We plan and run assembly lines for makers of small appliances, and build our own line equipment. Driving M3 screws into housings on pallets is still done by hand, and it tires people and varies in quality. We need a bench-mounted SCARA arm, with two links that swing about upright axes, that carries an automatic screwdriver from hole to hole.

The arm must hold its height when the tool presses down, yet give a little sideways so that a screw finds its hole. Pallet height changes between batches, never within one. The arm works indoors in light dust, two shifts a day, and no grease may drip on the work. If power, air or control fails at full speed, it must come to rest without breaking.

It bolts to our benches, which have four M12 threads on a 250 mm square. Our cabinet supplies 75 V DC for motors, 24 V for switches, 5 V for sensors and air at 0.5 MPa. We need 12 a year at a middle price: sound, but not lavish. The maker is a general machine builder that turns, mills, grinds, welds and cuts sheet, and buys castings, mouldings, forgings, heat treatment, coatings and standard parts.

| Target | Value |
|---|---|
| Reach from first axis | 650 mm |
| Payload at tool | 3 kg |
| Work field | 140° sector, 320 to 650 mm radius |
| Screw seats above bench | 120 to 190 mm |
| Tool lift | at least 65 mm |
| Push on work | at least 130 N |
| Height change under that push | at most 0.5 mm |
| Screw torque | 1.2 N m |
| 90° swing, full reach and payload | at most 2 s |
| Repeatability | ±0.1 mm |
| Tool drop on loss of air | at most 30 mm |
| Motor power, both axes | 230 W |
| Height above bench | at most 1,300 mm |
| Mass | at most 82 kg |

## Design

**What pushes on the arm**

Three loads matter. The tool's push acts upward on the arm at 650 mm reach. The arm's own weight tips the column; with payload I take 200 N m, an estimate. Starting and stopping twist both joints. On upright axes gravity asks no motor torque, so no brake is needed to hold the arm up.

I split the reach into links of 400 and 250 mm. The short outer link keeps the elbow drive small. Two equal links of 325 mm would fold further in, to 249 mm, but raise the payload's inertia about the elbow by 69 per cent. Folded by 135°, the arm reaches in to 285 mm. The shoulder swings ±100°. Folding also shifts the tool by up to 39° round the shoulder, so the sector served at every radius is 161°.

**Height: set by hand, stroked at the tip**

A powered lift under the arm would move about 45 kg for every screw. Instead the arm is clamped on a column and raised by hand over 100 mm, and only the tool strokes, by 75 mm.

The column is a steel tube, Ø90 with a 6 mm wall. 200 N m gives 6 MPa in it, so stiffness rules, not strength. Two M10 screws clamp the arm's sleeve. At 25 N m each pulls about 12.5 kN, and the grip is 2 × 12.5 kN × 2 faces × 0.12 × 45 mm = 270 N m, against 50 N m of peak drive torque and about 150 N m when the arm hits its end stop. With both screws slack the arm stands on an M12 jack screw, so it cannot fall. All three screws turn in steel inserts, because each height change would wear threads cut in the aluminium bracket.

**Joints held above and below**

A link on a short overhung pivot would turn the push into large bearing forces. I hold each link in a fork, with a taper roller bearing above and below. At the shoulder the outer rings' backs are 271 mm apart, so 157 N × 650 mm = 102 N m becomes at most 377 N of side load at each bearing.

This spread makes the links deep: 190 and 130 mm. As I-beams in cast aluminium A356 they see less than 1 MPa from the push with the arm straight. The first link's section is 20 to 40 times stiffer in height than sideways, but most of the sideways give will come from the drives.

**Turning without play**

±0.1 mm at 650 mm is half an arc minute. An ordinary gearbox with 3 arc minutes of play would lose 0.6 mm, so both joints get strain-wave sets. A motor of 150 W at 3000 rpm gives 0.48 N m; through 100 to 1 at 70 per cent this is 33 N m. The elbow's 80 W motor gives 0.25 × 80 × 0.7 = 14 N m. Both stand directly over their joints. A belt from the column would take the elbow motor's mass off the link, but add stretch.

I estimate 10.2 kg m² about the shoulder at full reach, rotor included. 33 N m then reaches 90°/s in 0.5 s, and a 90° swing takes 1.5 s. The elbow, with about 2.8 kg m² and 120°/s, needs 1.2 s. One encoder count, of 4000 a motor turn, is 0.01 mm at full reach.

Torque passes from the reducer's cup through eight screws and two dowels into a 42CrMo4 shaft, then through two keys into the link. A long round nut draws the shaft's stack together, and a ground distance ring sets the bearings' preload. Lip seals close both joints from below.

**Running past the end**

A cam drops the limit switch 1° past the range, and the amplifiers brake. At 6° the link meets a polyurethane buffer. An unbraked shoulder brings ½ × 10.2 × 1.57² = 12.6 J, an unbraked elbow about 6 J.

**The screw slide**

Round guide rods need running clearance. Play of 0.03 mm across guides 88 mm apart would be 0.1 mm at the nose, the whole allowance. So a preloaded profile rail with two carriages guides the tool. A 20 mm cylinder at 0.5 MPa pushes with 157 N and lifts with 132 N; slide and payload weigh about 60 N. The cylinder stands 38 mm behind the tool's axis, and this couple of 6 N m loads each carriage with 68 N, against a rating of 4.6 kN. A self-aligning coupler keeps side load off the piston rod.

The bought screwdriver gives 2 N m and shuts off at its set torque. Screws are blown into its nose. Piloted check valves in both restrictors lock the cylinder when air is lost.

**Hoses over the top**

The joint shafts are solid, so lines cannot pass through them. Seven hoses and one lead run under a swivelling boom, slide through two wire eyes, and draw slack from a loop behind the base. The motor leads have loops of their own. All lines to the cabinet end at a panel on the base, where each electrical plug is keyed differently.

**Making twelve a year**

Twelve sets justify wooden patterns but no dies. Base and lower shoulder lug are sand cast in iron, bracket and both links in aluminium, with draft, cored hollows and machined seats. Weldments would need stress relief and more fitting. Shafts, rings and nuts are turned and ground where bearings or seals run. Carrier, slide bar and clamps are milled, plates and flat rings laser cut, and boom and mast sawn from tube. Motors, reducers, bearings, rail, cylinder and screwdriver are bought.

**Assembly and service**

Base, column and bracket come first. The first link slides into its fork, and the shaft is lowered through it. Distance ring, lower bearing and nut go on from below; the lower seal waits until the preload is right. Cup, ring gear, adapter and motor follow from above. The elbow repeats this. Then come slide, tool, boom and lines. The carriages are greased with a needle through two bolted ports in the carrier's cheek.

**Check against the brief**

- Reach: met, 650 mm.
- Payload: met, 3 kg; the cylinder lifts twice the moving weight.
- Work field: met, 161° from 285 to 650 mm.
- Screw seats: met; the extended bit reaches 104 to 204 mm above the bench.
- Tool lift: met, 75 mm.
- Push: met at the nose; 157 N of air and about 30 N of the slide's own weight leave 57 N for friction above the 130 N asked. The bit itself is pressed down only by air on its 10 mm head, 43 N less its spring; whether that keeps it in the screw is to be tested.
- Height change under push: to be tested. The column's free length adds about 0.03 mm; clamps, bearings and castings must be measured.
- Sideways give: not shown; the give of drives and links at the nose must be worked out, then tried on M3 holes.
- Screw torque: met, 2 N m.
- Swing: 1.5 s by estimate, to be tested.
- Repeatability: to be tested.
- Tool drop: within 25 mm by estimate, to be tested.
- Motor power: met, 150 + 80 = 230 W.
- Bench and cabinet: met, four M12 bolts on a 250 mm square; motors for 75 V, switches for 24 V, encoders for 5 V, air at 0.5 MPa.
- Height: met, 1,149 mm with the arm raised.
- Mass: not yet shown. With an iron bracket of 20.9 kg the pieces would come to 92.1 kg, 12 per cent over. Cast in aluminium A356 it weighs 20.9 × 2.7/7.2 = 7.8 kg, which leaves 92.1 − 13.1 = 79 kg. Hoses and leads add some 1.5 kg; these 80.5 kg leave only 1.5 kg for the lifting eyes and for castings that come out heavy. Lines and eyes must be added up properly before release, and the first arm must confirm the sum on the scales. The bracket gives more under the push than an iron one and grows more when warm, so its share of the height change and the shoulder bearings' preload still have to be worked out. So has the elbow bearings' preload, as the first link is aluminium too.
- Safe rest after a failure: open until the supplier confirms that both reducers bear an unbraked blow, then to be tested.
- Grease drips, light dust and two-shift life: to be tested.
- Price: not costed; castings, bought parts and shop hours must be priced before release.

The weak spots are my own trades. An unbraked blow on the buffers may put 150 N m through the shoulder's reducer and 135 N m through the elbow's, above their ratings of 137 and 63 N m; the supplier must confirm the momentary limits. The cups' bolt circles must be checked against the sets ordered. The hose loop takes about 315 mm of bench behind the base, and its slack must be tried with the arm raised and folded. A full height change takes 57 turns of a spanner. The arm has no lifting eye, and is too heavy to be set on a bench by hand. The bracket must get two, one on each side of the shoulder motor, so that the whole arm's centre of mass hangs between them with the links folded and tied; their exact places and thread have to be worked out.

I have yet to put the lifting eyes into the model that follows, and I will not release it for making without them.

design.py (build123d, millimetres) builds the pieces and their assembly, and ends with product, the parts list, where each made piece names the folder of its shop programs. Its other words: bodies: what moves as one, the first standing still; joins: how the copies of a body hold; joints: a tree, each at 0 in the pose drawn; holds_by: the pair that keeps a setting, or hand, or load; stops: copies that meet at the end of a range; couples: gears, screws, belts and cables; cables: drawn only; order: each copy with the way it comes from, and how far; show: about six seconds of the product at work; stands: false if it is held, hung or bolted down; mounted: what a wall, door or bench holds; carries: the load of its use; yearly: how many are made in a year; spec: the ratings, loads, sizes and flows of such a product; drives: what moves each axis; tools: tool points with their payload; unit: two parts of one bought reducer or screw. Part 1 of 4:

FILE: design.py
"""Assembly arm, first prototype: two deep links on a column, with an air slide and an automatic screwdriver."""

import math
from dataclasses import dataclass
from functools import cache

from build123d import *


# ---- Axes. The column stands at the origin; each link runs along its own -x.
SHOULDER_X, FIRST_LINK, SECOND_LINK = -130, 400, 250
SHOULDER_POSE, ELBOW_POSE, BOOM_POSE = -18, 64, -18
SHOULDER_RANGE, ELBOW_RANGE, TRIP, OVERRUN = 100, 135, 1, 6  # past each end of a range the limit switch opens, and then a buffer is met
HEIGHT_RANGE, STROKE = 100, 75
ARM_Z = 477  # middle of the first link above the bench; all heights on the arm count from here

# ---- Foundry and fits
DRAFT, WALL, BLEND = 1.5, 8, 4
LEAD_IN, EDGE_BREAK, SLIP, REAMING = 0.5, 0.4, 0.03, 0.2
CLEARANCE = {3: 3.4, 4: 4.5, 5: 5.5, 6: 6.6, 8: 9, 10: 11, 12: 14}
PITCH = {3: 0.5, 4: 0.7, 5: 0.8, 6: 1, 8: 1.25, 10: 1.5, 12: 1.75}
HEAD = {3: 5.5, 4: 7, 5: 8.5, 6: 10, 8: 13, 10: 16}  # ISO 4762

CUP_FIT, CONE_FIT, DOWEL_FIT = 0.04, 0.03, 0.02  # P7 in the housings, n6 on the shafts; undersize reamers for pressed pins
SLOT_PLAY, SLOT_TRAVEL = 0.05, 1  # in the lug and the cams, the second pin of a pair sits in a slot that points at the first

# ---- Tapped and reamed holes as size and depth
PANEL_TAP, LUG_TAP, MAST_TAP, EARTH_TAP, RAIL_STOP_TAP, TIP_TAP, MOTOR_TAP = (6, 12), (8, 14), (6, 12), (4, 9), (4, 9), (5, 12), (5, 9)
JUNCTION_TAP, BRACKET_TAP, CLIP_TAP, STOP_TAP, BUFFER_TAP, BAR_TAP = (4, 9), (4, 11), (4, 10), (8, 14), (6, 12), (5, 13)
TIE_TAP, COUPLER_TAP, STUD_TAP, BELL_TAP_DEPTH, CUP_TAP_DEPTH = (8, 17), (8, 18), (8, 20), 14, 12
LUG_DOWEL_HOLE, TIP_DOWEL_HOLE, CAM_PIN_SEAT = (6, 11), (5, 9), (4 - DOWEL_FIT, 7)
LUG_DOWEL_SEAT, TIP_DOWEL_SEAT = ((d - DOWEL_FIT, depth) for d, depth in (LUG_DOWEL_HOLE, TIP_DOWEL_HOLE))
INSERTS, INSERT_PITCH = {10: (14, 18), 12: (16, 22)}, 1.5  # steel thread inserts in the bracket, for the screws of the height setting: outside diameter and length

# ---- Base and column
BASE_SIDE, BASE_H, BASE_X, BASE_CORNER = 300, 45, -40, 14
BENCH_Z = 15.5  # the bench's face: its four bolts reach this far below the base
BOLT_SQUARE, BOLT_SEAT_D, BOLT_SEAT_Z, BOLT_BOSS_D = 250, 28, 42, 32  # four M12 to the bench
SOCKET_FOOT_D, SOCKET_TOP_D, SOCKET_TOP = 150, 135, 230
SOCKET_FLOOR, SOCKET_LEDGE_D, SOCKET_RELIEF_D, SOCKET_RELIEF = 50, 86, 118, (85, 185)  # cored out between two lands
SOCKET_EAR_X, SOCKET_EAR_W, SLIT, SOCKET_SCREW_Z = 92, 44, 6, (80, 140, 200)
SOCKET_EAR_FOOT_W, SOCKET_EAR_DRAFT = SOCKET_EAR_W + 4, 1.1
PINCH_X, PINCH_SEAT_D, PINCH_SEAT_Y, COUNTERSINK_D = 78, 17.5, -11, 20
COLUMN_D, COLUMN_PLAY, COLUMN_BORE, COLUMN_TOP = 90, 0.05, 78, 752  # the column is a tube
CAP_T, CAP_SPIGOT_D, CAP_SPIGOT_L = 3, 79, 8
THRUST_RING_D, THRUST_RING_T, THRUST_RING_PLAY = 130, 6, 1
JACK_AT, JACK_SCREW, JACK_SEAT, JACK_RIB_W, JACK_BOSS = (40, 64), (12, 140), (13, 3), 22, (28, 30)  # a screw behind the column raises and lowers the arm

# ---- Shoulder bracket and its lower lug
SLEEVE_D, SLEEVE_LOW, SLEEVE_TOP = 116, -241, 129
SLEEVE_LAND, SLEEVE_RELIEF_D = 60, 102  # cored out between two lands
SLEEVE_EAR_X, SLEEVE_EAR_W, SLEEVE_EAR_H, SLEEVE_EAR_BLEND = 91, 56, 64, 10
SLEEVE_PINCH_X, SLEEVE_SEAT_X, SLEEVE_SEAT_Y, SLEEVE_SEAT_R = 72, 63, -26, 10  # the near face of each ear is milled for its screw
SLEEVE_SCREW_Z = (SLEEVE_LOW + SLEEVE_EAR_H / 2, SLEEVE_TOP - SLEEVE_EAR_H / 2)
HOUSING_LOW, CHEEK_TOP_X, CHEEK_LOW_X, SCOOP_D = 108, -50, -39, 98
CHEEK_POCKET_X, CHEEK_POCKET_Z = -76, (SLEEVE_TOP + 2, 196)  # the cheeks are hollow from behind
LUG_W, LUG_PAD_X, LUG_LEG_T, LUG_RIB = 90, -55, 25, (12, 34, 10)
LUG_SCREWS = [(y, z) for z in (-194, -218) for y in (-32, 32)]
LUG_DOWELS = [(y, -166) for y in (-36, 36)]
MAST_X, MAST_Y, MAST_D, MAST_WALL, MAST_TOP = 4, -76, 20, 2, 453
MAST_BOSS_W, MAST_BOSS_H, MAST_BOSS_Y = 26, 46, -69
MAST_SCREW_Z = (SLEEVE_LOW + MAST_BOSS_H / 2, SLEEVE_TOP - MAST_BOSS_H / 2)
EARTH_AT = (-124, 136)

# ---- Links
LINK1_DEPTH, LINK1_HUB_D, LINK1_W, LINK1_END_W, FLANGE_T, LINK1_WEB = 190, 70, 58, 78, 10, 10
LINK1_NOSE_R, WEB_END, WEB_NOSE_R, WEB_NOSES = 48, 53, 2.5, ((47, -66, 80), (36, -59, 45))  # each nose: from the elbow's axis, low, top
TOP_GUSSET, LOW_GUSSET = 98, (79, 99)
ELBOW_LUG_D, ELBOW_LUG_LOW_D, ELBOW_LUG_RIM = 84, 72, -101
LINK2_LOW, LINK2_TOP, LINK2_HUB_D, LINK2_W, LINK2_WEB = -72, 58, 56, 44, 8
LINK2_MID = (LINK2_LOW + LINK2_TOP) / 2
LINK2_FACET, LINK2_TIP, LINK2_TIP_T = 60, -168, 20
# Unbraked at full speed, the shoulder's 12.6 J press its buffer in by 5 to 7 mm and the elbow's 6.1 J by 4 mm, about a quarter of their lengths.
# The shoulder's reducer then bears up to 150 N m, and the elbow's 135 N m.
STOP_D, STOP_L, STOP_STUD_L, STOP_R, STOP_Z = 25, 30, 12, 55, -80  # the shoulder's two buffers, on a boss across the sleeve's front
STOP_SEAT, STOP_BOSS_BACK = 30, 100  # that boss: the side of each seat, and how far from the shoulder's axis it ends in the sleeve
DOG_X, DOG_W, DOG_TOP = -76, 62, -64  # the cast dog that meets them with their whole face, in the corner of hub and lower flange
DATUM_X, DATUM_PIN, DATUM_SUNK = -56, (10, 40), 12  # a dial gauge finds the shoulder's zero on this pin
BUFFER_D, BUFFER_L, BUFFER_STUD_L, BUFFER_R, BUFFER_Z = 20, 15, 10, 38, 71  # the elbow's two buffers, under the first link's top flange
BUFFER_POST_X, BUFFER_POST_T, BUFFER_POST_LOW, BUFFER_WEDGE = (-48, -20), 18, 60.5, (66, 15)  # their seats: a post, and a wedge on the web's end
FIN_T, FIN_END, FIN_TOP = 16, -49, 82  # the fin on the second link that meets them
CLIP_AT, CLIP_BOSS_D, CLIP_Y = [(-290, -15), (-130, -15)], 16, 13  # on the far side of the web


@dataclass(frozen=True)
class Size:
    """What differs between the shoulder's and the elbow's drive."""

    bell_d: float
    neck_d: float
    top: float  # top of the bell
    bell_low: float
    neck_top: float
    ratio: int
    ring_d: float  # strain wave set: ring gear, its width and bolt circle, how far it sinks into the bell
    ring_w: float
    ring_pcd: float
    ring_sunk: float
    teeth_d: float
    cup_l: float  # from the ring gear's seat to the cup's output face
    boss_d: float
    boss_bore: float
    boss_pcd: float
    dowel: tuple  # the cup's two dowels: diameter, length, and how deep they sit in the shaft
    input_d: float  # motor shaft, its key, and the wave generator's hub
    input_key: tuple
    input_hub: tuple
    screw: int
    room_d: float  # cored room round the cup
    shaft_d: float
    collar_d: float
    bearing: tuple  # outside diameter, width, outer ring's width, roller, its lean, rollers
    seat: float  # back of the upper outer ring
    spacer_d: float  # wide enough for the keys to pass the lip of its seal
    abutment_d: float  # the most that may bear on an inner ring beside its cage
    seal_d: float
    hub_top: float
    hub_low: float
    key: tuple  # width, height, length, depth in the shaft
    key_z: tuple
    key_angle: float
    lug_top: float
    lug_low: float
    stub_d: float
    stub_low: float
    thread: float
    cam_d: float
    cam_pin_r: float
    travel: tuple
    switch_angles: tuple  # limit switch and home switch
    adapter_d: float
    adapter_neck: float
    adapter_h: float
    adapter_pcd: float
    spigot_d: float  # the wave generator passes this bore
    motor_pcd: float
    motor_d: float
    motor_foot_d: float
    motor_angle: float

    ring_seat = property(lambda j: j.top - j.ring_sunk)
    cup_low = property(lambda j: j.ring_seat - j.cup_l)
    cup_boss_t = property(lambda j: round(0.08 * j.teeth_d))
    dowel_seat = property(lambda j: (j.dowel[0] - DOWEL_FIT, j.dowel[2]))
    bearing_d = property(lambda j: j.bearing[0])
    bearing_t = property(lambda j: j.bearing[1])
    seat_d = property(lambda j: j.bearing_d - CUP_FIT)
    cored_d = property(lambda j: j.spacer_d + 5)
    seal_floor = property(lambda j: j.seat - CAGE_ROOM - SEAL_W)
    lower_seat = property(lambda j: j.lug_top - LUG_LIP)
    dust_seal_top = property(lambda j: j.lug_top - LUG_LEDGE)
    stub_top = property(lambda j: j.lower_seat - j.bearing_t)
    cam_z = property(lambda j: j.hub_low - CAM_T)
    cam_lobe = property(lambda j: (j.switch_angles[0] - j.travel[1] - TRIP, j.switch_angles[0] - j.travel[0] + TRIP))  # it covers the limit switch over the whole travel
    cam_pins = property(lambda j: [polar(j.cam_pin_r, sum(j.cam_lobe) / 2 + side * CAM_PIN_ANGLE) for side in (-1, 1)])
    motor_z = property(lambda j: j.top + j.adapter_h)
    adapter_recess = property(lambda j: j.ring_w - j.ring_sunk + j.screw + 1)
    keyway_r = property(lambda j: j.shaft_d / 2 - j.key[3] + j.key[1] + 0.3)


SHOULDER = Size(
    bell_d=146, neck_d=104, top=255, bell_low=220, neck_top=180,
    ratio=100, ring_d=110, ring_w=14, ring_pcd=100, ring_sunk=7, teeth_d=81.3, cup_l=23.8, boss_d=52, boss_bore=26, boss_pcd=40, dowel=(5, 16, 9.5),
    input_d=14, input_key=(5, 16, 3), input_hub=(31.4, 6.2), screw=5, room_d=85,
    shaft_d=40, collar_d=52, bearing=(68, 19, 14.5, 6.6, 12.4, 22), seat=153, spacer_d=50, abutment_d=46, seal_d=62,
    hub_top=98, hub_low=-99, key=(12, 8, 50, 5), key_z=(68, -21), key_angle=90,
    lug_top=-107, lug_low=-145, stub_d=50, stub_low=-175, thread=36, cam_d=90, cam_pin_r=30, travel=(-SHOULDER_RANGE, SHOULDER_RANGE), switch_angles=(25, 62),
    adapter_d=140, adapter_neck=120, adapter_h=26, adapter_pcd=130, spigot_d=82, motor_pcd=96, motor_d=108, motor_foot_d=120, motor_angle=-45)
ELBOW = Size(
    bell_d=122, neck_d=84, top=211, bell_low=182, neck_top=159,
    ratio=80, ring_d=85, ring_w=10, ring_pcd=75, ring_sunk=4, teeth_d=63.5, cup_l=21.8, boss_d=40, boss_bore=20, boss_pcd=30, dowel=(4, 12, 7.5),
    input_d=11, input_key=(4, 10, 2.5), input_hub=(25.1, 5.2), screw=4, room_d=67,
    shaft_d=35, collar_d=43, bearing=(62, 18, 14, 6, 14.9, 21), seat=115, spacer_d=45, abutment_d=41, seal_d=55,
    hub_top=72, hub_low=-75, key=(10, 8, 32, 5.2), key_z=(LINK2_MID + 46, LINK2_MID - 46), key_angle=180 + LINK2_FACET,
    lug_top=-85, lug_low=-123, stub_d=42, stub_low=-177, thread=30, cam_d=84, cam_pin_r=22, travel=(0, ELBOW_RANGE), switch_angles=(198, 162),
    adapter_d=120, adapter_neck=102, adapter_h=23, adapter_pcd=110, spigot_d=65, motor_pcd=92, motor_d=112, motor_foot_d=113, motor_angle=0)

# ---- Common to both drives
SEAL_W, DUST_SEAL_W, CAGE_ROOM, LUG_LEDGE, SEAT_LAND, BELL_EDGE = 7, 5, 4, 2, 17, 3
LUG_LIP = LUG_LEDGE + DUST_SEAL_W + CAGE_ROOM  # above each lower bearing a dust seal lies under a ledge
SEAL_LEAD_IN, KEY_LEAD_IN = (1, 3), 1
RING_SCREWS, CUP_SCREWS, CUP_DOWELS, CLAMP_RING_T, SHAFT_SPIGOT = 12, 8, 2, 3, 4
THREAD_PITCH, THREAD_L, THREAD_RELIEF = 1.5, 38, 4
STUB_SET_Z, SPANNER_HOLE = 28, (3, 5)  # locking screw and pin-spanner holes
HUB_RELIEF_D, HUB_LANDS = 50, ((98, 40), (8, -49))  # the shoulder hub is cored out beside two lands
ELBOW_SET_PAIR = 20
CAM_T, CAM_BASE_D, CAM_CORNER, CAM_PLAY, CAM_PIN, CAM_PIN_ANGLE = 6, 66, 5, 0.2, (4, 12), 60
ADAPTER_FLANGE, CORD, GLAND_DEPTH, GLAND_W = 8, 2, 1.5, 2.7
MOTOR_H, MOTOR_FOOT_H, MOTOR_SPIGOT_L, MOTOR_BORE = 120, 40, 4, 76
MOTOR_STUD, MOTOR_STUD_SUNK, MOTOR_NUT = (5, 134), 7.5, (5, 8, 4.7)  # four studs hold each motor down; their nuts stand beside the sensor cap
PLATE_T, PLATE_Z, PLATE_ANGLES = 0.6, (52, 102), (200, 224)  # each motor's rating plate
SENSOR_CAP_D, SENSOR_CAP_H, SENSOR_BLOCK, SENSOR_BLOCK_X = 72, 52, 36, 62
POWER_Z, BRUSH_Z, FEEDBACK_Z, POWER_X = 20, 72, 135, 61
SMALL_SHELL, LARGE_SHELL = (22, 1.27, 28), (31.75, 1.41, 37)  # MIL-C-5015 shells 14S and 20: thread, its pitch, coupling ring
PLUG_THREAD_L, PLUG_L, PLUG_BEND_X, PLUG_RISE = 10, 56, 60, 62
SWITCH_GAP, SWITCH_SIZE, SWITCH_HOLES = 1, (22, 10, 7.5), (7, 16)  # the elbow's flat switches face the cam's rim
SENSOR_R, SENSOR_D, SENSOR_PITCH, SENSOR_L, SENSOR_SEAT = 41, 8, 1, 50, (16, 0.5)  # the shoulder's round ones look up through the lug
ANGLE_LEG, ANGLE_T, ANGLE_L, ANGLE_X, ANGLE_TOP = 25, 3, 52, -42, -83
JUNCTION_SIZE, JUNCTION_PITCH, ELBOW_JUNCTION_Z, SHOULDER_JUNCTION = (17, 44, 16), 32, -100, (-68, -166)

# ---- Slide and tool, on the second link
CARRIER_FRONT, CARRIER_W, CARRIER_FOOT, CARRIER_LOW, CARRIER_TOP, SHELF_T, SHELF_R = -198, 48, -130, -117, 100, 10, 15
CARRIER_FLOOR, CARRIER_LEDGE, CHANNEL_W, CHANNEL_CORNER, CARRIER_FOOT_W = -176, 2, 35, 6, 20  # the rail lies between two cheeks, against a ledge
RAIL_Z, RAIL_W, RAIL_H, RAIL_WAIST, RAIL_PITCH, RAIL_SCREWS, RAIL_HOLE = (-129, 89), 15, 10, 12.6, 40, 6, (3.5, 6, 4.5)  # miniature profile rail 15
RAIL_STOP_L, RAIL_STOP_T, RAIL_STOP_SCREW = 22, 5, (-172, 5.5)  # the shelf keeps the carriages on the rail above, and this plate below
CARRIAGE_Z, CARRIAGE_W, CARRIAGE_H, CARRIAGE_GAP, CARRIAGE_L, CARRIAGE_HOLES, CARRIAGE_TAP = (57, -31), 32, 16, 4, (42.1, 26.7), (20, 25), (3, 4)
NIPPLE_H, NIPPLE_OFF, NIPPLE_REACH, NIPPLE_TAP = 13, 10, 14, (3, 4)  # a grease nipple on the inner end of each carriage: over the rail's seat, off the end cap, aside
BAR_W, BAR_T, BAR_Z, BAR_LIP, BAR_SCREW_Y, BAR_SCREW_Z = 32, 10, (-197, 73), 2, 9, ((-4, 29), (-182,))  # the slide bar
BAR_PLAY = 0.1  # the bar is so much narrower than the clamps' grooves
ROD_X, TIE_ROD_D, TIE_STUD_L = -212, 16, 18
TOMMY_D = 5  # a bar through this hole tightens the tie rod
NOSE_THREAD, NOSE_PITCH, NOSE_L, CYLINDER_L, CYLINDER_CAP_D, CYLINDER_CAP_L, CYLINDER_TUBE_D = 22, 1.5, 20, 135, 27, 16, 21.3  # nose and caps of ISO 6432, 20 mm bore
NOSE_HOLE, CYLINDER_NUT = NOSE_THREAD + 0.2, (27, 8)  # the cylinder turns freely in the shelf until its nut is tight, so its ports are set across the link
TIP_Y, TIP_SEAT_X, TIP_SEAT_D = 12.5, -174, 9
TIP_SCREWS = [(y, LINK2_MID + z) for z in (-50, 50) for y in (-TIP_Y, TIP_Y)]
TIP_DOWELS = [(y, LINK2_MID) for y in (-TIP_Y, TIP_Y)]
TIP_PIN, DIAMOND_D, DIAMOND_LAND, DIAMOND_ANGLE = (5, 16), 4, 1.2, 60  # a slot's play would tilt the slide on so short a base, so the second pin has a diamond head
CARRIER_PIN_HOLES = list(zip((TIP_PIN[0], DIAMOND_D), TIP_DOWELS))
# Two bolts shut the ports for a grease gun: the upper carriage's nipple faces the upper one with the slide up, and the other faces the lower one with the slide down.
GREASE_PORT_Z = (round(CARRIAGE_Z[0] - CARRIAGE_L[0] / 2 - NIPPLE_OFF), round(CARRIAGE_Z[1] + CARRIAGE_L[0] / 2 + NIPPLE_OFF - STROKE))
UPPER_CLAMP_Z, LOWER_CLAMP_Z, CLAMP_D, CLAMP_TAIL_W, CLAMP_SLIT = (-17, 42), (-209, -168), 48, 38, 2
CLAMP_EAR_X, CLAMP_EAR_W, CLAMP_SCREW_X, CLAMP_SCREW_Z = -35, 16, -29, (-4, 31)
SADDLE_W, SADDLE_CHEEKS, SADDLE_PLAY, EYE_D, EYE_T = 44, (6, -10), 1, 31, 6  # the ring nut draws the barrel's shoulder onto the eye at the saddle's foot
BARREL_D, BARREL_LOW_D, TOOL_HEAD_D, TOOL_HEAD_Z, TOOL_INLET_TOP, BARREL_END, TOOL_TIP = 38, 28, 43, (113, 168), 217, -220, -286
BARREL_THREAD, NOSE_STEM = 22, 12  # both of pitch 1
FEED_ROOT_Z, FEED_LEAN, FEED_L, FEED_ANGLE, FEED_BORE = -262, 32, 42, 125, 7
FEED_HOSE_D, FEED_HOSE_R, FEED_TIE_Z = 10, 49, (89, 24)
SUPPLY_HOSE_D, GUARD_D, GUARD_PITCH, GUARD_RIBS = 8, 13, 12, 11
BIT_TIP, BIT_STROKE, BIT_HEAD_Z = -244, 54, (-76, -68)  # the bit waits above the feed branch, and reaches 12 beyond the nose
REED_Z, TOOL_JUNCTION = (130, 205), (-186, 58)

# ---- Boom and connector panel
POST_D, POST_COLLAR, POST_SPIGOT, BOOM_LOW = 16, (22, 4), (15.6, 80), 546
BOOM_SIDE, BOOM_WALL, BOOM_L, BOOM_TAIL = 20, 2, 530, 12
HANGER_X, HANGER_DROP, TIE_W, TIE_T, BUNDLE_D = (-85, -225, -485), (18, 40), 4.8, 1.3, 24  # a tie for the pale cables, then two eyes for the hoses; drop: from the boom to the middle of each kind
HANGER_WIRE, HANGER_HOLE, HANGER_BORE, HANGER_NECK_R, HANGER_PITCH = 4, 4.1, 40, 8, 5  # an eye passes the bundle with the release hose's fork beside it
TEE_AT, TEE_L, TEE_PITCH, THIN_HOSE_D = (-435, 0, 496), 26, 8, 4  # the release hose forks under the boom
TEE_LEAN, TEE_DROP = 6, (BUNDLE_D + TEE_PITCH) / 2  # the fork lies along the bundle's underside, and is tied to it
LOOP_AT, LOOP_R, LOOP_TWIST = (310, 95), 100, 27  # the bundle's slack hangs in a half round behind the base, and twists so far from station to station
LOOP_HANG = ((90, -0.3), (58, -0.4), (34, -0.2), (28, 0), (38, 0.25))  # its height above the bench and its slope, at every 45 degrees
MOTOR_CABLE_D, BOOT_D, BOOT_BEND = 7, 10, (230, 16)  # a dark sleeve stiffens the elbow's power cable; its radius and angle
MAST_TIE_Z, MAST_LANES = 16, ((14, -94), (14, -63), (20, -78), (20, -47), (14, -32))  # where the five pale cables lie round the mast: radius and angle
PANEL_T, PANEL_Y, PANEL_Z, PANEL_CORNER = 6, (76, 280), (4, 124), 8  # it stands out from the base's far rear corner, clear of the bench bolt
PANEL_X, PANEL_PAD, PANEL_SCREW_Y, PANEL_SCREW_Z = BASE_X + BASE_SIDE / 2, (58, 38), (86, 122), (12, 29)
PANEL_SCREWS, EARTH_STUD = [(y, z) for y in PANEL_SCREW_Y for z in PANEL_SCREW_Z], (130, 72)
PANEL_MID, COUPLER_PITCH, COUPLER_ROWS, COUPLER_FLAT, UNION_D, UNION_PITCH, UNION_Z, PANEL_HOLE_PLAY = 218, 42, (28, 72), 1.2, 14, 23, 108, 0.4
LEADS = {  # column, row, shell, and an insert that no other lead's plug fits
    "Shoulder power": (-1, 0, SMALL_SHELL, "14S-7, 3 poles, 13 A"), "Elbow power": (-1, 1, SMALL_SHELL, "14S-7 W, 3 poles, 13 A"),
    "Shoulder signal": (0, 0, LARGE_SHELL, "20-27, 14 poles"), "Elbow signal": (0, 1, LARGE_SHELL, "20-27 W, 14 poles"),
    "Axis switch": (1, 0, SMALL_SHELL, "14S-6, 6 poles"), "Tool switch": (1, 1, SMALL_SHELL, "14S-2, 4 poles")}
PANEL_COUPLERS = {name: (PANEL_MID + column * COUPLER_PITCH, COUPLER_ROWS[row], shell) for name, (column, row, shell, _) in LEADS.items()}
PANEL_UNIONS = [(PANEL_MID + k * UNION_PITCH, UNION_Z) for k in range(-4, 3)]

UP = (Align.CENTER, Align.CENTER, Align.MIN)
DOWN = (Align.CENTER, Align.CENTER, Align.MAX)
LEAN = math.tan(math.radians(DRAFT))


# ======== Sketches and holes that several pieces use
def outline(points, plane=Plane.XZ):
    """A closed sketch through (u, v) points; a third number rounds that corner."""
    with BuildSketch(plane) as sketch:
        Polygon(*[p[:2] for p in points], align=None)
        for u, v, radius in (p for p in points if len(p) > 2):
            fillet(sketch.vertices().sort_by_distance((u, v, 0))[0], radius)
    return sketch.sketch


def box_outline(u0, u1, v0, v1, radius=0, plane=Plane.XZ):
    corners = [(u0, v0), (u1, v0), (u1, v1), (u0, v1)]
    return outline([(*p, radius) if radius else p for p in corners], plane)


def stepped(*steps):
    """The half section of a solid of revolution, from (diameter, from, to) steps in a row."""
    side = [p for d, z0, z1 in steps for p in ((d / 2, z0), (d / 2, z1))]
    return outline([(0, steps[0][1]), *side, (0, steps[-1][2])])


def i_section(x, width, low, top, web=0.0):
    """An I-beam's section across x, its flanges drafted from the middle plane; without a web, the two flanges alone."""
    w, t, thin = width / 2, web / 2, LEAN * width / 4
    whole = lambda half: outline([*half, *[(-p[0], *p[1:]) for p in half[::-1] if p[0]]], Plane.YZ.offset(x))
    upper = [(0, top + thin), (w, top - thin), (w, top - FLANGE_T + thin), (t, top - FLANGE_T - thin + LEAN * t, *[WALL] * bool(web))]
    lower = [(t, low + FLANGE_T + thin - LEAN * t, *[WALL] * bool(web)), (w, low + FLANGE_T - thin), (w, low + thin), (0, low - thin)]
    return whole(upper + lower) if web else whole(upper) + whole(lower)


def facing(at, way):
    """A place on a face, with z pointing out of it."""
    return Location(Plane(at, z_dir=way))


def polar(radius, angle, z=0.0):
    return Vector(radius * math.cos(math.radians(angle)), radius * math.sin(math.radians(angle)), z)


def radial(radius, angle, z):
    return facing(polar(radius, angle, z), polar(1, angle))


def circle_of(pcd, count, z, start=0.0):
    return [Pos(polar(pcd / 2, start + 360 * k / count, z)) for k in range(count)]


def drilled_depth(d, depth):
    """How deep the tap drill goes under a thread of that depth."""
    return depth + 2 * PITCH[d]


@cache
def tapped(d, depth):
    """A blind tapped hole under z = 0: the thread, the rest of the drilled hole, and the drill's point."""
    core, deep = (d - PITCH[d]) / 2, drilled_depth(d, depth)
    with BuildPart(mode=Mode.PRIVATE) as hole:
        revolve(outline([(0, 0), (d / 2, 0), (d / 2, -depth), (core, -depth), (core, -deep), (0, -deep - 0.36 * core)]), Axis.Z)
    return hole.part


@cache
def reamed(d, depth):
    """A blind reamed hole under z = 0, drilled a little deeper."""
    core = (round(d) - REAMING) / 2
    with BuildPart(mode=Mode.PRIVATE) as hole:
        revolve(outline([(0, 0), (d / 2, 0), (d / 2, -depth), (core, -depth), (core, -depth - 1), (0, -depth - 1 - 0.36 * core)]), Axis.Z)
    return hole.part


@cache
def plain(d, depth, above=0.0):
    """A round hole under z = 0, which may start above it."""
    with BuildPart(mode=Mode.PRIVATE) as hole:
        revolve(stepped((d, -depth, above)), Axis.Z)
    return hole.part


def pin_slot(pin_d, first, second, plane):
    """The slot for the second pin of a pair: it stops the piece from turning about the first, and takes up the error in their distance."""
    with BuildSketch(Plane(second, x_dir=Vector(second) - Vector(first), z_dir=plane.z_dir)) as slot:
        SlotCenterToCenter(SLOT_TRAVEL, pin_d + SLOT_PLAY)
    return slot.sketch


def holes(hole, places):
    return [place * hole for place in places]


def inside_corners(part, where=lambda middle: True):
    """The sharp hollow edges of a casting, which take its fillets; where picks them by their middle."""
    sides = {}
    for face in part.faces():
        for edge in face.edges():
            sides.setdefault(edge, []).append(face)
    found = []
    for edge, faces in sides.items():
        if len(faces) == 2 and edge.length > 0.01 and where(at := edge @ 0.5):
            a, b = (face.normal_at(at) for face in faces)
            if a.dot(b) < 0.98 and part.is_inside(at + (a - b).normalized() * 0.05):
                found.append(edge)
    return found


# ======== Castings
BOLT_PLACES = [(BASE_X + x * BOLT_SQUARE / 2, y * BOLT_SQUARE / 2) for x in (-1, 1) for y in (-1, 1)]
SOCKET_SEATS = [facing((PINCH_X, PINCH_SEAT_Y, z), (0, -1, 0)) for z in SOCKET_SCREW_Z]
SOCKET_MOUTHS = [facing((PINCH_X, math.tan(math.radians(SOCKET_EAR_DRAFT)) * (z - BASE_H) - SOCKET_EAR_FOOT_W / 2, z), (0, -1, 0)) for z in SOCKET_SCREW_Z]
SLEEVE_SEATS = [facing((SLEEVE_PINCH_X, SLEEVE_SEAT_Y, z), (0, -1, 0)) for z in SLEEVE_SCREW_Z]
PANEL_PLACES = [facing((PANEL_X, y, z), (1, 0, 0)) for y, z in PANEL_SCREWS]
PANEL_PAD_Y = sum(PANEL_SCREW_Y) / 2


@cache
def base_skin():
    with BuildPart() as base:
        with BuildSketch():
            with Locations((BASE_X, 0)):
                RectangleRounded(BASE_SIDE, BASE_SIDE, BASE_CORNER)
        extrude(amount=BASE_H, taper=DRAFT)
        fillet(base.faces().sort_by(Axis.Z)[-1].edges(), BLEND)
        with Locations((0, 0, BASE_H)):
            Cone(SOCKET_FOOT_D / 2, SOCKET_TOP_D / 2, SOCKET_TOP - BASE_H, align=UP)
        ears = box_outline(0, SOCKET_EAR_X + 3, -SOCKET_EAR_FOOT_W / 2, SOCKET_EAR_FOOT_W / 2, BLEND + 3, Plane.XY.offset(BASE_H))
        extrude(ears, SOCKET_TOP - BASE_H, taper=SOCKET_EAR_DRAFT)
        with BuildSketch(Plane.XY.offset(BASE_H)) as rib:  # the jack screw stands on this rib
            SlotCenterPoint((0, 0), JACK_AT, JACK_RIB_W + 2 * LEAN * (SOCKET_TOP - BASE_H))
            split(bisect_by=Plane.XZ, keep=Keep.BOTTOM)
        extrude(rib.sketch, SOCKET_TOP - BASE_H, dir=(0, 0, 1), taper=DRAFT)
        fillet(inside_corners(base.part), BLEND)
        with BuildSketch():  # pad for the connector panel
            with Locations((PANEL_X - 5, PANEL_PAD_Y)):
                RectangleRounded(16, PANEL_PAD[0], 3)
        extrude(amount=PANEL_PAD[1], taper=DRAFT)
    return base.part


@cache
def base_hollow():
    """The room under the plate, between rim, ribs, bolt bosses and the socket's foot."""
    with BuildPart() as room:
        with BuildSketch() as plan:
            with Locations((BASE_X - 4.5, 0)):  # the rim is thicker behind the panel's screws
                Rectangle(BASE_SIDE - 2 * WALL - 11, BASE_SIDE - 2 * WALL - 2)
            Circle(SOCKET_RELIEF_D / 2 - 5, mode=Mode.SUBTRACT)
            Rectangle(2 * BASE_SIDE, WALL - 1, mode=Mode.SUBTRACT)
            Rectangle(WALL - 1, 2 * BASE_SIDE, mode=Mode.SUBTRACT)
            for x, y in BOLT_PLACES:
                with Locations((x + math.copysign(20, x), y + math.copysign(20, y))):
                    RectangleRounded(BOLT_BOSS_D + 40, BOLT_BOSS_D + 40, BOLT_BOSS_D / 2 - 2, mode=Mode.SUBTRACT)
            fillet([v for v in plan.vertices() if is_corner(plan.sketch, v)], BLEND + 2)
        extrude(amount=BASE_H - WALL)
        fillet(room.edges().group_by(Axis.Z)[-1], BLEND)
    return room.part


def is_corner(sketch, vertex):
    ways = [e.tangent_at(e.param_at_point(vertex.center())) for e in sketch.edges() if e.distance_to(vertex) < 1e-4]
    return abs(ways[0].dot(ways[1])) < 0.99


def socket_room():
    """The socket's inside as it is cored."""
    r, wide, (low, high) = SOCKET_LEDGE_D / 2, SOCKET_RELIEF_D / 2, SOCKET_RELIEF
    return outline([(0, -1), (r, -1), (r, low - 2), (wide, low + 12, WALL), (wide - 3, high - 12, WALL), (r, high + 2), (r, SOCKET_TOP + 1), (0, SOCKET_TOP + 1)])


def socket_slit():
    return box_outline(0, SOCKET_EAR_X + 12, SOCKET_FLOOR + 3, SOCKET_TOP + 12, 3)


def pinch_holes(seats):
    """Seat, clearance hole and thread of the M10 screws across a slit."""
    with BuildPart() as cut:
        for seat in seats:
            with Locations(seat):
                add([plain(PINCH_SEAT_D, 0, 30), plain(CLEARANCE[10], -seat.position.Y), plain(10, 60)])
    return cut.part


def countersunk(d):
    """What a 90 degree countersink takes from the rim of a counterbore at z = 0, and from what stands beside it."""
    r, tip = COUNTERSINK_D / 2, -d / 2 - LEAD_IN
    with BuildPart(mode=Mode.PRIVATE) as cut:
        revolve(outline([(0, tip), (r, tip + r), (r, 2 * r), (0, 2 * r)]), Axis.Z)
    return cut.part


def make_base():
    with BuildPart() as base:
        add(base_skin())
        add(base_hollow(), mode=Mode.SUBTRACT)
        with Locations((PANEL_X, 0, 0)):
            Box(10, BASE_SIDE, BASE_H, align=(Align.MIN, Align.CENTER, Align.MIN), mode=Mode.SUBTRACT)
        revolve(socket_room(), Axis.Z, mode=Mode.SUBTRACT)
        add([Pos(0, 0, SOCKET_TOP) * plain(COLUMN_D, SOCKET_TOP - SOCKET_FLOOR), lead_in(COLUMN_D, SOCKET_TOP, 1)], mode=Mode.SUBTRACT)
        extrude(socket_slit(), SLIT / 2, both=True, mode=Mode.SUBTRACT)
        add(pinch_holes(SOCKET_SEATS), mode=Mode.SUBTRACT)
        add(holes(countersunk(PINCH_SEAT_D), SOCKET_MOUTHS), mode=Mode.SUBTRACT)
        with Locations(*[(x, y, BOLT_SEAT_Z) for x, y in BOLT_PLACES]):
            add([plain(BOLT_SEAT_D, 0, BASE_H), plain(CLEARANCE[12], BASE_H)], mode=Mode.SUBTRACT)
        add([*holes(tapped(*PANEL_TAP), PANEL_PLACES), Pos(*JACK_AT, SOCKET_TOP) * plain(*JACK_SEAT)], mode=Mode.SUBTRACT)
    return base.part


def lead_in(d, z, way, size=1.0):
    """The chamfer at the mouth of a bore that opens upward (1) or downward (-1) at height z."""
    with BuildPart(mode=Mode.PRIVATE) as cone:
        revolve(outline([(0, z), (d / 2 + size, z), (d / 2 - 1, z - way * (size + 1)), (0, z - way * (size + 1))]), Axis.Z)
    return cone.part


def bell_outline(j, low, sunk=0.0):
    """Half section of a reducer's bell, down to the given height; sunk hides its neck in another body."""
    r, neck = j.bell_d / 2, j.neck_d / 2 - sunk
    return outline([(0, low), (neck, low), (neck, j.neck_top - 2 * sunk, 2 * WALL), (r, j.bell_low, WALL), (r, j.top, BELL_EDGE), (0, j.top)])


def bell_room(j, low):
    """The inside of a bell as it is cored."""
    floor, hole, room = j.seat + SEAT_LAND, j.cored_d / 2, j.room_d / 2
    return outline([(0, low), (hole, low), (hole, floor), (room, floor, 2), (room, j.top), (0, j.top)])


def bell_cuts(j, low):
    """All that is taken out of a bell, about its own axis."""
    with BuildPart() as cut:
        revolve(bell_room(j, low), Axis.Z)
        revolve(stepped((j.seal_d, j.seal_floor, j.seat), (j.seat_d, j.seat, j.ring_seat), (j.ring_d, j.ring_seat, j.top)), Axis.Z)
        add([lead_in(j.ring_d, j.top, 1, LEAD_IN), lead_in(j.bearing_d, j.seat + SEAT_LAND, 1, LEAD_IN)])
        add(holes(tapped(j.screw, BELL_TAP_DEPTH), circle_of(j.ring_pcd, RING_SCREWS, j.ring_seat)))
        add(holes(tapped(j.screw, BELL_TAP_DEPTH), circle_of(j.adapter_pcd, 4, j.top, j.motor_angle + 45)))
    return cut.part


def lug_cuts(j):
    """The lower bearing's seat, which also takes the lower seal, the dust seal's seat above it, and the cored hole in the ledge."""
    with BuildPart() as cut:
        revolve(stepped((j.seat_d, j.lug_low, j.lower_seat), (j.seal_d, j.lower_seat, j.dust_seal_top), (j.cored_d, j.dust_seal_top, j.lug_top + 1)), Axis.Z)
        add([lead_in(j.bearing_d, j.lug_low, -1, LEAD_IN), lead_in(j.seal_d, j.lower_seat, -1, LEAD_IN)])
    return cut.part


def keyway_mouth(j):
    return Pos(polar(j.shaft_d / 2 - 1, j.key_angle, j.hub_top))


def hub_cuts(j):
    """The keyway, whose countersunk mouth gathers the keys' round ends, the bore's lead-in, and the seats of the cam's pins."""
    with BuildPart() as cut:
        with Locations(Rot(0, 0, j.key_angle) * Pos(0, 0, j.hub_low)):
            Box(j.keyway_r, j.key[0], j.hub_top - j.hub_low, align=(Align.MIN, Align.CENTER, Align.MIN))
        with Locations(keyway_mouth(j)):
            Cone(0, j.key[0] / 2 + KEY_LEAD_IN, j.key[0] / 2 + KEY_LEAD_IN, align=DOWN)
        add([lead_in(j.shaft_d, j.hub_top, 1, LEAD_IN), *holes(reamed(*CAM_PIN_SEAT), cam_pin_places(j))])
    return cut.part


def cam_pin_places(j):
    return [facing((pin.X, pin.Y, j.hub_low), (0, 0, -1)) for pin in j.cam_pins]


MAST_SCREW_PLACES = [facing((MAST_X, MAST_Y + MAST_D / 2, z), (0, -1, 0)) for z in MAST_SCREW_Z]
JACK_PLACE = facing((*JACK_AT, SLEEVE_LOW), (0, 0, -1))
JACK_INSERT_PLACE = Pos(*JACK_AT, SLEEVE_LOW + 2)
SLEEVE_INSERT_PLACES = [facing((SLEEVE_PINCH_X, SLIT / 2 + 1, z), (0, 1, 0)) for z in SLEEVE_SCREW_Z]  # in the far ears, just behind the slit
EARTH_PLACE = facing((EARTH_AT[0], -SHOULDER.neck_d / 2, EARTH_AT[1]), (0, -1, 0))
STOP_PLACES = [Rot(0, 0, side * (SHOULDER_RANGE + OVERRUN)) * facing((-STOP_R, -side * (DOG_W / 2 + STOP_L), STOP_Z), (0, side, 0)) for side in (1, -1)]  # about the shoulder's axis


def stop_boss():
    """Each end of this boss has a seat that is square to the dog as it arrives; it is drawn about the shoulder's axis."""
    seat, half = STOP_PLACES[1].position, STOP_SEAT / 2
    inner, outer = (seat + polar(side * half, 180 - SHOULDER_RANGE - OVERRUN) for side in (-1, 1))
    flank = [(inner.X, inner.Y), (outer.X, outer.Y, 2), (STOP_BOSS_BACK, outer.Y - 4)]
    with BuildPart() as boss:
        plan = [(inner.X - 1, 0), *flank, *[(p[0], -p[1], *p[2:]) for p in flank[::-1]]]
        extrude(outline(plan, Plane.XY.offset(STOP_Z)), STOP_SEAT, both=True)
        extrude(box_outline(0, 2 * STOP_BOSS_BACK, STOP_Z - half - 1, STOP_Z + half + 1), SLEEVE_D, both=True, taper=DRAFT, mode=Mode.INTERSECT)
    return boss.part


@cache
def bracket_skin():
    j, past = SHOULDER, 15
    with BuildPart() as sleeve:
        revolve(stepped((SLEEVE_D, SLEEVE_LOW - 2 * past, SLEEVE_TOP + 2 * past)), Axis.Z)
        for low, top in ((SLEEVE_LOW - past, SLEEVE_LOW + SLEEVE_EAR_H), (SLEEVE_TOP - SLEEVE_EAR_H, SLEEVE_TOP + past)):  # clamp ears
            extrude(box_outline(0, SLEEVE_EAR_X, low, top, WALL), SLEEVE_EAR_W / 2, both=True, taper=DRAFT)
        fillet(inside_corners(sleeve.part), SLEEVE_EAR_BLEND)
        for low, top in ((SLEEVE_LOW - past, SLEEVE_LOW + MAST_BOSS_H), (SLEEVE_TOP - MAST_BOSS_H, SLEEVE_TOP + past)):  # bosses for the mast
            boss = box_outline(MAST_X - MAST_BOSS_W / 2, MAST_X + MAST_BOSS_W / 2, low, top, BLEND, Plane.XZ.offset(COLUMN_D / 2))
            extrude(boss, -MAST_BOSS_Y - COLUMN_D / 2, dir=(0, -1, 0), taper=DRAFT)
        (x, y), (width, high) = JACK_AT, JACK_BOSS
        boss = box_outline(x - width / 2, x + width / 2, SLEEVE_LOW - past, SLEEVE_LOW + high, BLEND, Plane.XZ.offset(-SLEEVE_EAR_W / 4))
        extrude(boss, y + width / 2 - SLEEVE_EAR_W / 4, dir=(0, 1, 0), taper=DRAFT)
        add(Pos(SHOULDER_X, 0) * stop_boss())
        fillet(inside_corners(sleeve.part), BLEND - 1)
        extrude(box_outline(LUG_PAD_X - 6, 0, SLEEVE_LOW - past, j.lug_top, BLEND), LUG_W / 2, both=True, taper=DRAFT)  # pad for the lug
        extrude(box_outline(-SLEEVE_D, SLEEVE_D, SLEEVE_LOW - past, SLEEVE_TOP + 1), SLEEVE_D, both=True, taper=DRAFT, mode=Mode.INTERSECT)
        split(bisect_by=Plane.XY.offset(SLEEVE_LOW), keep=Keep.TOP)
    with BuildPart() as housing:
        with BuildSketch(Plane.XY.offset(HOUSING_LOW - past)):
            with Locations((SHOULDER_X / 2, 0)):
                SlotCenterToCenter(-SHOULDER_X, j.neck_d)
        extrude(amount=j.top - HOUSING_LOW + past)
        side = outline([(SHOULDER_X - j.bell_d, HOUSING_LOW - 1), (CHEEK_LOW_X + 1, HOUSING_LOW - 1, BLEND + 2), (CHEEK_TOP_X + 1, j.top + past), (SHOULDER_X - j.bell_d, j.top + past)])
        extrude(side, j.bell_d / 2, both=True, taper=DRAFT, mode=Mode.INTERSECT)
        with BuildPart(mode=Mode.PRIVATE) as bell:
            revolve(bell_outline(j, j.neck_top - 30, sunk=3), Axis.Z)
        add(Pos(SHOULDER_X, 0) * bell.part)
    with BuildPart() as bracket:
        add([sleeve.part, housing.part])
    return bracket.part


def sleeve_bore(d):
    """The sleeve's inside with its lands at that diameter, and the scoop that clears the column above it."""
    r, wide = d / 2, SLEEVE_RELIEF_D / 2
    low, high, pad, boss = SLEEVE_LOW + SLEEVE_LAND, SLEEVE_TOP - SLEEVE_LAND, COLUMN_D / 2 + 1.5, STOP_Z + STOP_D / 2
    return outline([(0, SLEEVE_LOW - 1), (r, SLEEVE_LOW - 1), (r, low - (pad - r)), (pad, low), (pad, boss), (wide, boss + 12),
                    (wide, high - wide + COLUMN_D / 2), (r, high - r + COLUMN_D / 2), (r, SLEEVE_TOP - 2), (SCOOP_D / 2, SLEEVE_TOP - 2, 2), (SCOOP_D / 2, SHOULDER.top + 1), (0, SHOULDER.top + 1)])


def sleeve_slit():
    return box_outline(0, SLEEVE_EAR_X + 1, SLEEVE_LOW - 6, SLEEVE_TOP + 2)


@cache
def cheek_pocket():
    with BuildPart() as pocket:
        extrude(box_outline(CHEEK_POCKET_X, 0, *CHEEK_POCKET_Z), SHOULDER.neck_d / 2 - WALL, both=True)
        fillet(pocket.edges(), BLEND + 2)
    return pocket.part

def make_bracket():
    j = SHOULDER
    with BuildPart() as bracket:
        add(bracket_skin())
        revolve(sleeve_bore(COLUMN_D), Axis.Z, mode=Mode.SUBTRACT)
        add([lead_in(COLUMN_D, SLEEVE_LOW, -1), cheek_pocket(), Pos(SHOULDER_X, 0) * bell_cuts(j, HOUSING_LOW - 5)], mode=Mode.SUBTRACT)
        extrude(sleeve_slit(), SLIT / 2, both=True, mode=Mode.SUBTRACT)
        with BuildSketch(Plane.XY.offset(SLEEVE_LOW)):
            with Locations((SLEEVE_SEAT_X + 20, SLEEVE_SEAT_Y - SLEEVE_SEAT_R)):
                SlotCenterToCenter(40, 2 * SLEEVE_SEAT_R)
        extrude(amount=SLEEVE_TOP - SLEEVE_LOW + 2, mode=Mode.SUBTRACT)
        add([pinch_holes(SLEEVE_SEATS), JACK_PLACE * plain(INSERTS[12][0], JACK_BOSS[1] + 1)], mode=Mode.SUBTRACT)
        add(holes(plain(INSERTS[10][0], 2, 28), SLEEVE_INSERT_PLACES), mode=Mode.SUBTRACT)
        extrude(box_outline(LUG_PAD_X - 10, LUG_PAD_X, SLEEVE_LOW - 1, j.lug_top + 1), LUG_W, both=True, mode=Mode.SUBTRACT)
        add(holes(tapped(*LUG_TAP), [facing((LUG_PAD_X, y, z), (-1, 0, 0)) for y, z in LUG_SCREWS]), mode=Mode.SUBTRACT)
        add(holes(reamed(*LUG_DOWEL_SEAT), [facing((LUG_PAD_X, y, z), (-1, 0, 0)) for y, z in LUG_DOWELS]), mode=Mode.SUBTRACT)
        add(holes(tapped(*STOP_TAP), [Pos(SHOULDER_X, 0) * p for p in STOP_PLACES]), mode=Mode.SUBTRACT)
        with Locations((MAST_X, MAST_Y, 0)):  # the mast's cradle
            Cylinder(MAST_D / 2, 2 * MAST_TOP, mode=Mode.SUBTRACT)
        add([*holes(tapped(*MAST_TAP), MAST_SCREW_PLACES), *holes(plain(6, 0, 3), MAST_SCREW_PLACES), EARTH_PLACE * tapped(*EARTH_TAP)], mode=Mode.SUBTRACT)
    return bracket.part


LUG_BACK = LUG_PAD_X - SHOULDER_X  # the lug is drawn about the shoulder's axis
LUG_FRONT = LUG_BACK - LUG_LEG_T
LUG_SCREW_PLACES = [facing((LUG_FRONT + 1.5, y, z), (-1, 0, 0)) for y, z in LUG_SCREWS]
LUG_DOWEL_MOUTHS = [(LUG_BACK, y, z) for y, z in LUG_DOWELS]
SHOULDER_JUNCTION_PLACE = Location(Plane((SHOULDER_JUNCTION[0] - SHOULDER_X, LUG_W / 2, SHOULDER_JUNCTION[1]), x_dir=(0, 0, 1), z_dir=(0, 1, 0)))
JUNCTION_HOLES = [Pos(x * JUNCTION_PITCH / 2, 0) for x in (-1, 1)]
SENSOR_PLACES = [facing(polar(SENSOR_R, angle, SHOULDER.lug_low + SENSOR_SEAT[1]), (0, 0, -1)) for angle in SHOULDER.switch_angles]
SWITCH_PLACES = [Rot(0, 0, angle) * Pos(ELBOW.cam_d / 2 + SWITCH_GAP, 0, ANGLE_TOP) for angle in ELBOW.switch_angles]
SWITCH_SCREW_PLACES = [place * Pos(x, 0) for place in SWITCH_PLACES for x in SWITCH_HOLES]


@cache
def lug_skin():
    j, (rib_x, rib_z, rib_t) = SHOULDER, LUG_RIB
    with BuildPart() as lug:
        with BuildSketch(Plane.XY.offset(SLEEVE_LOW)):
            with Locations((LUG_BACK, 0)):
                SlotCenterToCenter(2 * LUG_BACK, LUG_W)
        extrude(amount=j.lug_top - SLEEVE_LOW)
        side = outline([(-LUG_W, j.lug_top + 9), (-LUG_W, j.lug_low - 1), (LUG_FRONT - 1, j.lug_low - 1, BLEND), (LUG_FRONT - 1, SLEEVE_LOW + 1, BLEND), (LUG_W + 9, SLEEVE_LOW + 1), (LUG_W + 9, j.lug_top + 9)])
        extrude(side, LUG_W, both=True, taper=DRAFT, mode=Mode.INTERSECT)
        rib = outline([(LUG_FRONT - rib_x, j.lug_low + 5), (LUG_FRONT - rib_x, j.lug_low - rib_z + rib_x, BLEND), (LUG_FRONT + 5, j.lug_low - rib_z - 5), (LUG_FRONT + 5, j.lug_low + 5)])
        extrude(rib, rib_t / 2, both=True, taper=DRAFT)
        split(bisect_by=Plane.YZ.offset(LUG_BACK), keep=Keep.BOTTOM)
        fillet(inside_corners(lug.part), BLEND - 1.5)
    return lug.part


def make_shoulder_lug():
    j = SHOULDER
    with BuildPart() as lug:
        add(lug_skin())
        add([lug_cuts(j), Pos(0, 0, j.lug_low) * plain(j.bearing_d + 2 * LEAD_IN, 2)], mode=Mode.SUBTRACT)
        with Locations(*LUG_SCREW_PLACES):
            add([plain(HEAD[8] + 2, 0, 4), plain(CLEARANCE[8], LUG_LEG_T)], mode=Mode.SUBTRACT)
        add(holes(reamed(*LUG_DOWEL_HOLE), [facing(p, (1, 0, 0)) for p in LUG_DOWEL_MOUTHS]), mode=Mode.SUBTRACT)
        extrude(pin_slot(LUG_DOWEL_HOLE[0], *LUG_DOWEL_MOUTHS, Plane.YZ), -LUG_DOWEL_HOLE[1], mode=Mode.SUBTRACT)
        with Locations(*SENSOR_PLACES):
            add([plain(SENSOR_SEAT[0], 0, BLEND), plain(SENSOR_D, j.lug_top - j.lug_low)], mode=Mode.SUBTRACT)
        add(holes(tapped(*JUNCTION_TAP), [SHOULDER_JUNCTION_PLACE * p for p in JUNCTION_HOLES]), mode=Mode.SUBTRACT)
    return lug.part


ELBOW_X = -FIRST_LINK
ELBOW_JUNCTION_PLACE = Location(Plane((ELBOW_X + ANGLE_X, 0, ELBOW_JUNCTION_Z), x_dir=(0, 1, 0), z_dir=(-1, 0, 0)))
CLIP_PLACES = [Location(Plane((x, CLIP_Y, z), x_dir=(0, 0, 1), z_dir=(0, 1, 0))) for x, z in CLIP_AT]
DATUM_PLACE, DATUM_SEAT = facing((DATUM_X, 0, -LINK1_DEPTH / 2), (0, 0, -1)), (DATUM_PIN[0] - DOWEL_FIT, DATUM_SUNK)
SHOULDER_SET_PLACES = [radial(LINK1_HUB_D / 2, SHOULDER.key_angle, z) for z in SHOULDER.key_z]
STRAIGHT_TOUCH, FOLDED_TOUCH = (Vector(-BUFFER_R, side * FIN_T / 2, BUFFER_Z).rotate(Axis.Z, angle) for side, angle in ((1, -OVERRUN), (-1, ELBOW_RANGE + OVERRUN)))
FOLDED_WAY = polar(1, ELBOW_RANGE + OVERRUN + 90)
BUFFER_POST_Y = STRAIGHT_TOUCH.Y + BUFFER_L + BUFFER_D / 2 * math.tan(math.radians(OVERRUN))  # this buffer lies across the link, and the fin meets its rim first
BUFFER_PLACES = [facing((STRAIGHT_TOUCH.X, BUFFER_POST_Y, BUFFER_Z), (0, -1, 0)), facing(FOLDED_TOUCH - FOLDED_WAY * BUFFER_L, FOLDED_WAY)]  # about the elbow's axis


def flange_plan(end_d, z):
    """A flange of the first link from above: it widens from the hub to the round end at the elbow."""
    with BuildSketch(Plane.XY.offset(z)) as plan:
        Polygon((0, -LINK1_W / 2), (0, LINK1_W / 2), (ELBOW_X, LINK1_END_W / 2), (ELBOW_X, -LINK1_END_W / 2), align=None)
        Circle(LINK1_HUB_D / 2 - 0.5)
        with Locations((ELBOW_X, 0)):
            Circle(end_d / 2)
        fillet(plan.vertices().filter_by(lambda v: abs(v.Y) > 10), 40)
    return plan.sketch


def foot(w, z, way, plane):
    """Half section of a fillet at the foot of a wall that is w from the axis and stands up (1) or hangs (-1) from z."""
    r = BLEND + 1
    return outline([(0, z - way), (w + r + 0.5, z - way), (w + r + 0.5, z), (w, z, r), (w, z + way * (r + 0.5)), (0, z + way * (r + 0.5))], plane)


def gusseted(section, side):
    """A round boss with one round-backed gusset, blended into it."""
    with BuildPart() as gusset:
        extrude(outline(side), LINK1_WEB / 2, both=True)
        rims = gusset.edges().filter_by(lambda e: abs(e.center().Y) > 1 and e.center().X > 1 and abs(e.center().Z - side[0][1]) > 1)
        fillet(rims, LINK1_WEB / 2 - 1)
    with BuildPart() as boss:
        revolve(section, Axis.Z)
        add(gusset.part)
        fillet(inside_corners(boss.part), BLEND - 1)
    return boss.part


def buffer_post(start):
    """The far corner of the top flange, and the post that hangs from it, from y = start outward."""
    (left, right), top, end = BUFFER_POST_X, LINK1_DEPTH / 2, BUFFER_POST_Y + BUFFER_POST_T
    with BuildPart() as post:
        extrude(box_outline(left - 1, right + 1, BUFFER_POST_LOW - 1, top, BLEND), end, dir=(0, 1, 0), taper=DRAFT)
        with Locations((0, start, top - FLANGE_T + 1)):
            Box(-3 * left, end, end, align=(Align.CENTER, Align.MAX, Align.MAX), mode=Mode.SUBTRACT)
    return post.part


def buffer_wedge():
    """The web ends in a wedge under the top flange; one flank is square to the folded link's buffer."""
    (back, half), seat, across = BUFFER_WEDGE, BUFFER_PLACES[1].position, Vector(0, 0, 1).cross(FOLDED_WAY)
    tip, corner = (seat + across * ((y - seat.Y) / across.Y) for y in (0, -half))
    with BuildPart() as wedge:
        plan = [(tip.X, 0), (corner.X, -half, 2), (back, -half, WALL), (back + half, 0), (back, half, WALL), (corner.X, half, 2)]
        extrude(outline(plan, Plane.XY.offset(BUFFER_POST_LOW - 1)), LINK1_DEPTH / 2 - BUFFER_POST_LOW, dir=(0, 0, 1))
        extrude(box_outline(0, 2 * back, BUFFER_POST_LOW - 0.5, LINK1_DEPTH / 2 - 4), half + 1, both=True, taper=DRAFT, mode=Mode.INTERSECT)
    return wedge.part


def link_root():
    """The web flares into the hub; at its foot the shoulder's stop dog is blended into both, and into the lower flange."""
    top, reach = (LINK1_DEPTH - FLANGE_T) / 2, 2 * WALL - DOG_X
    floor, sole = FLANGE_T - LINK1_DEPTH / 2 - 0.5, 1.5 - LINK1_DEPTH / 2  # both lie just within the lower flange
    with BuildPart() as root:
        with BuildSketch(Plane.XY.offset(sole - WALL)) as plan:
            Circle(LINK1_HUB_D / 2 - 0.5)
            Rectangle(reach, LINK1_WEB - 0.2, align=(Align.MAX, Align.CENTER))
            fillet(plan.vertices().filter_by(lambda v: -LINK1_HUB_D / 2 < v.X < 0 and abs(v.Y) > 1), 2 * WALL)
        extrude(amount=top - sole + WALL)
        side = [(0, sole - 2 * WALL), (0, DOG_TOP), (DOG_X, DOG_TOP, WALL), (DOG_X, sole - 2 * WALL)]
        extrude(outline(side), DOG_W / 2, both=True, taper=DRAFT)
        fillet(inside_corners(root.part, lambda p: p.Z > sole and abs(p.Y) < DOG_W / 2 - 1), BLEND)
        split(bisect_by=Plane.XY.offset(sole))
        toe = [(DOG_X + 2, sole), (DOG_X + 2, floor + WALL), (DOG_X + 1, floor + WALL), (DOG_X + 1, floor, BLEND + 1), (DOG_X - WALL, floor), (DOG_X - WALL, sole)]
        extrude(outline(toe), DOG_W / 2 - 0.5, both=True)
    return root.part


@cache
def first_link_skin():
    j, top, low, wide = ELBOW, LINK1_DEPTH / 2, -LINK1_DEPTH / 2, 2 * LINK1_NOSE_R + 2
    with BuildPart() as flanges:
        extrude(flange_plan(2 * LINK1_NOSE_R, 0), LINK1_DEPTH, dir=(0, 0, 1))
        extrude(flange_plan(ELBOW_LUG_D, 0), LINK1_DEPTH, dir=(0, 0, -1))
    with BuildPart() as link:
        extrude(i_section(ELBOW_X + WEB_END, wide, low, top, LINK1_WEB), FIRST_LINK - WEB_END, dir=(1, 0, 0))
        extrude(i_section(ELBOW_X + WEB_END, wide, low, top), WEB_END + wide / 2, dir=(-1, 0, 0))  # the flanges run on as the fork
        add(flanges.part, mode=Mode.INTERSECT)
        add(Pos(ELBOW_X, 0) * gusseted(bell_outline(j, top - 4), [(0, top - 4), (TOP_GUSSET + 4, top - 4), (0, top + TOP_GUSSET)]))
        with BuildPart(mode=Mode.PRIVATE) as flare:  # the neck and both gussets run out into the flanges
            revolve(foot(j.neck_d / 2 - 0.1, top - 1, 1, Plane.XZ), Axis.Z)
            for reach, z, way in ((TOP_GUSSET - 8, top, 1), (LOW_GUSSET[1] - 8, low, -1)):
                half = foot(LINK1_WEB / 2 - 0.1, z, way, Plane.YZ)
                extrude(half + mirror(half, Plane.XZ, mode=Mode.PRIVATE), reach, dir=(1, 0, 0))
        add(Pos(ELBOW_X, 0) * flare.part)
        with BuildPart(mode=Mode.PRIVATE) as lug:
            boss = outline([(0, low + 4), (ELBOW_LUG_D / 2, low + 4), (ELBOW_LUG_D / 2, ELBOW_LUG_RIM, 2 * WALL), (ELBOW_LUG_LOW_D / 2, j.lug_low), (0, j.lug_low)])
            add(gusseted(boss, [(0, low + 4), (0, j.lug_low + WALL), (LOW_GUSSET[0], j.lug_low + WALL, WALL), (LOW_GUSSET[1] + 4, low + 4)]))
            pad = box_outline(ANGLE_X - 3, -20, ELBOW_JUNCTION_Z - 8, j.lug_top - 3, 3)  # for the switch bracket
            extrude(pad, JUNCTION_PITCH / 2 + 6, both=True, taper=DRAFT)
            for reach, nose_low, nose_top in WEB_NOSES:  # the web's nose, slim enough for the second link to fold past
                with BuildSketch(Plane.XY.offset(nose_low)):
                    with Locations((reach, 0)):
                        Circle(WEB_NOSE_R)
                    with Locations((WEB_END + 3, 0)):
                        Circle(LINK1_WEB / 2 - 0.1)
                    make_hull()
                extrude(amount=nose_top - nose_low)
            add([buffer_post(BUFFER_POST_Y), buffer_wedge()])
        add(Pos(ELBOW_X, 0) * lug.part)
        add(link_root())
        revolve(outline([(0, SHOULDER.hub_low), (LINK1_HUB_D / 2, SHOULDER.hub_low, 2), (LINK1_HUB_D / 2, SHOULDER.hub_top, 2), (0, SHOULDER.hub_top)]), Axis.Z)
        for x, z in CLIP_AT:
            with Locations(facing((x, 0, z), (0, 1, 0))):
                Cone(CLIP_BOSS_D / 2 + 1, CLIP_BOSS_D / 2, CLIP_Y, align=UP)
        fillet(inside_corners(link.part, lambda p: any(math.hypot(p.X - x, p.Z - z) < CLIP_BOSS_D for x, z in CLIP_AT)), BLEND)
    return link.part


def hub_bore(d):
    """The shoulder hub's inside with its two lands at that diameter."""
    (a, b), (c, e), r, wide, land = *HUB_LANDS, d / 2, HUB_RELIEF_D / 2, SHOULDER.shaft_d / 2
    return outline([(0, a + 1), (r, a + 1), (r, b - r + land), (wide, b - wide + land), (wide, c + wide - land), (r, c + r - land), (r, e - r + land), (wide, e - wide + land), (wide, SHOULDER.hub_low - 1), (0, SHOULDER.hub_low - 1)])


def make_first_link():
    j = SHOULDER
    with BuildPart() as link:
        add(first_link_skin())
        revolve(hub_bore(j.shaft_d), Axis.Z, mode=Mode.SUBTRACT)
        add([hub_cuts(j), *holes(plain(8, 14, 1), SHOULDER_SET_PLACES)], mode=Mode.SUBTRACT)
        with Locations((ELBOW_X, 0, 0)):
            add([bell_cuts(ELBOW, ELBOW.hub_top + 5), lug_cuts(ELBOW), *holes(tapped(*BUFFER_TAP), BUFFER_PLACES)], mode=Mode.SUBTRACT)
        with Locations(ELBOW_JUNCTION_PLACE):
            Box(60, 40, 10, align=UP, mode=Mode.SUBTRACT)
        add(holes(tapped(*BRACKET_TAP), [ELBOW_JUNCTION_PLACE * p for p in JUNCTION_HOLES]), mode=Mode.SUBTRACT)
        add([DATUM_PLACE * reamed(*DATUM_SEAT), DATUM_PLACE * plain(DATUM_SEAT[0], 0, 1)], mode=Mode.SUBTRACT)
        add(holes(tapped(*CLIP_TAP), CLIP_PLACES), mode=Mode.SUBTRACT)
    return link.part
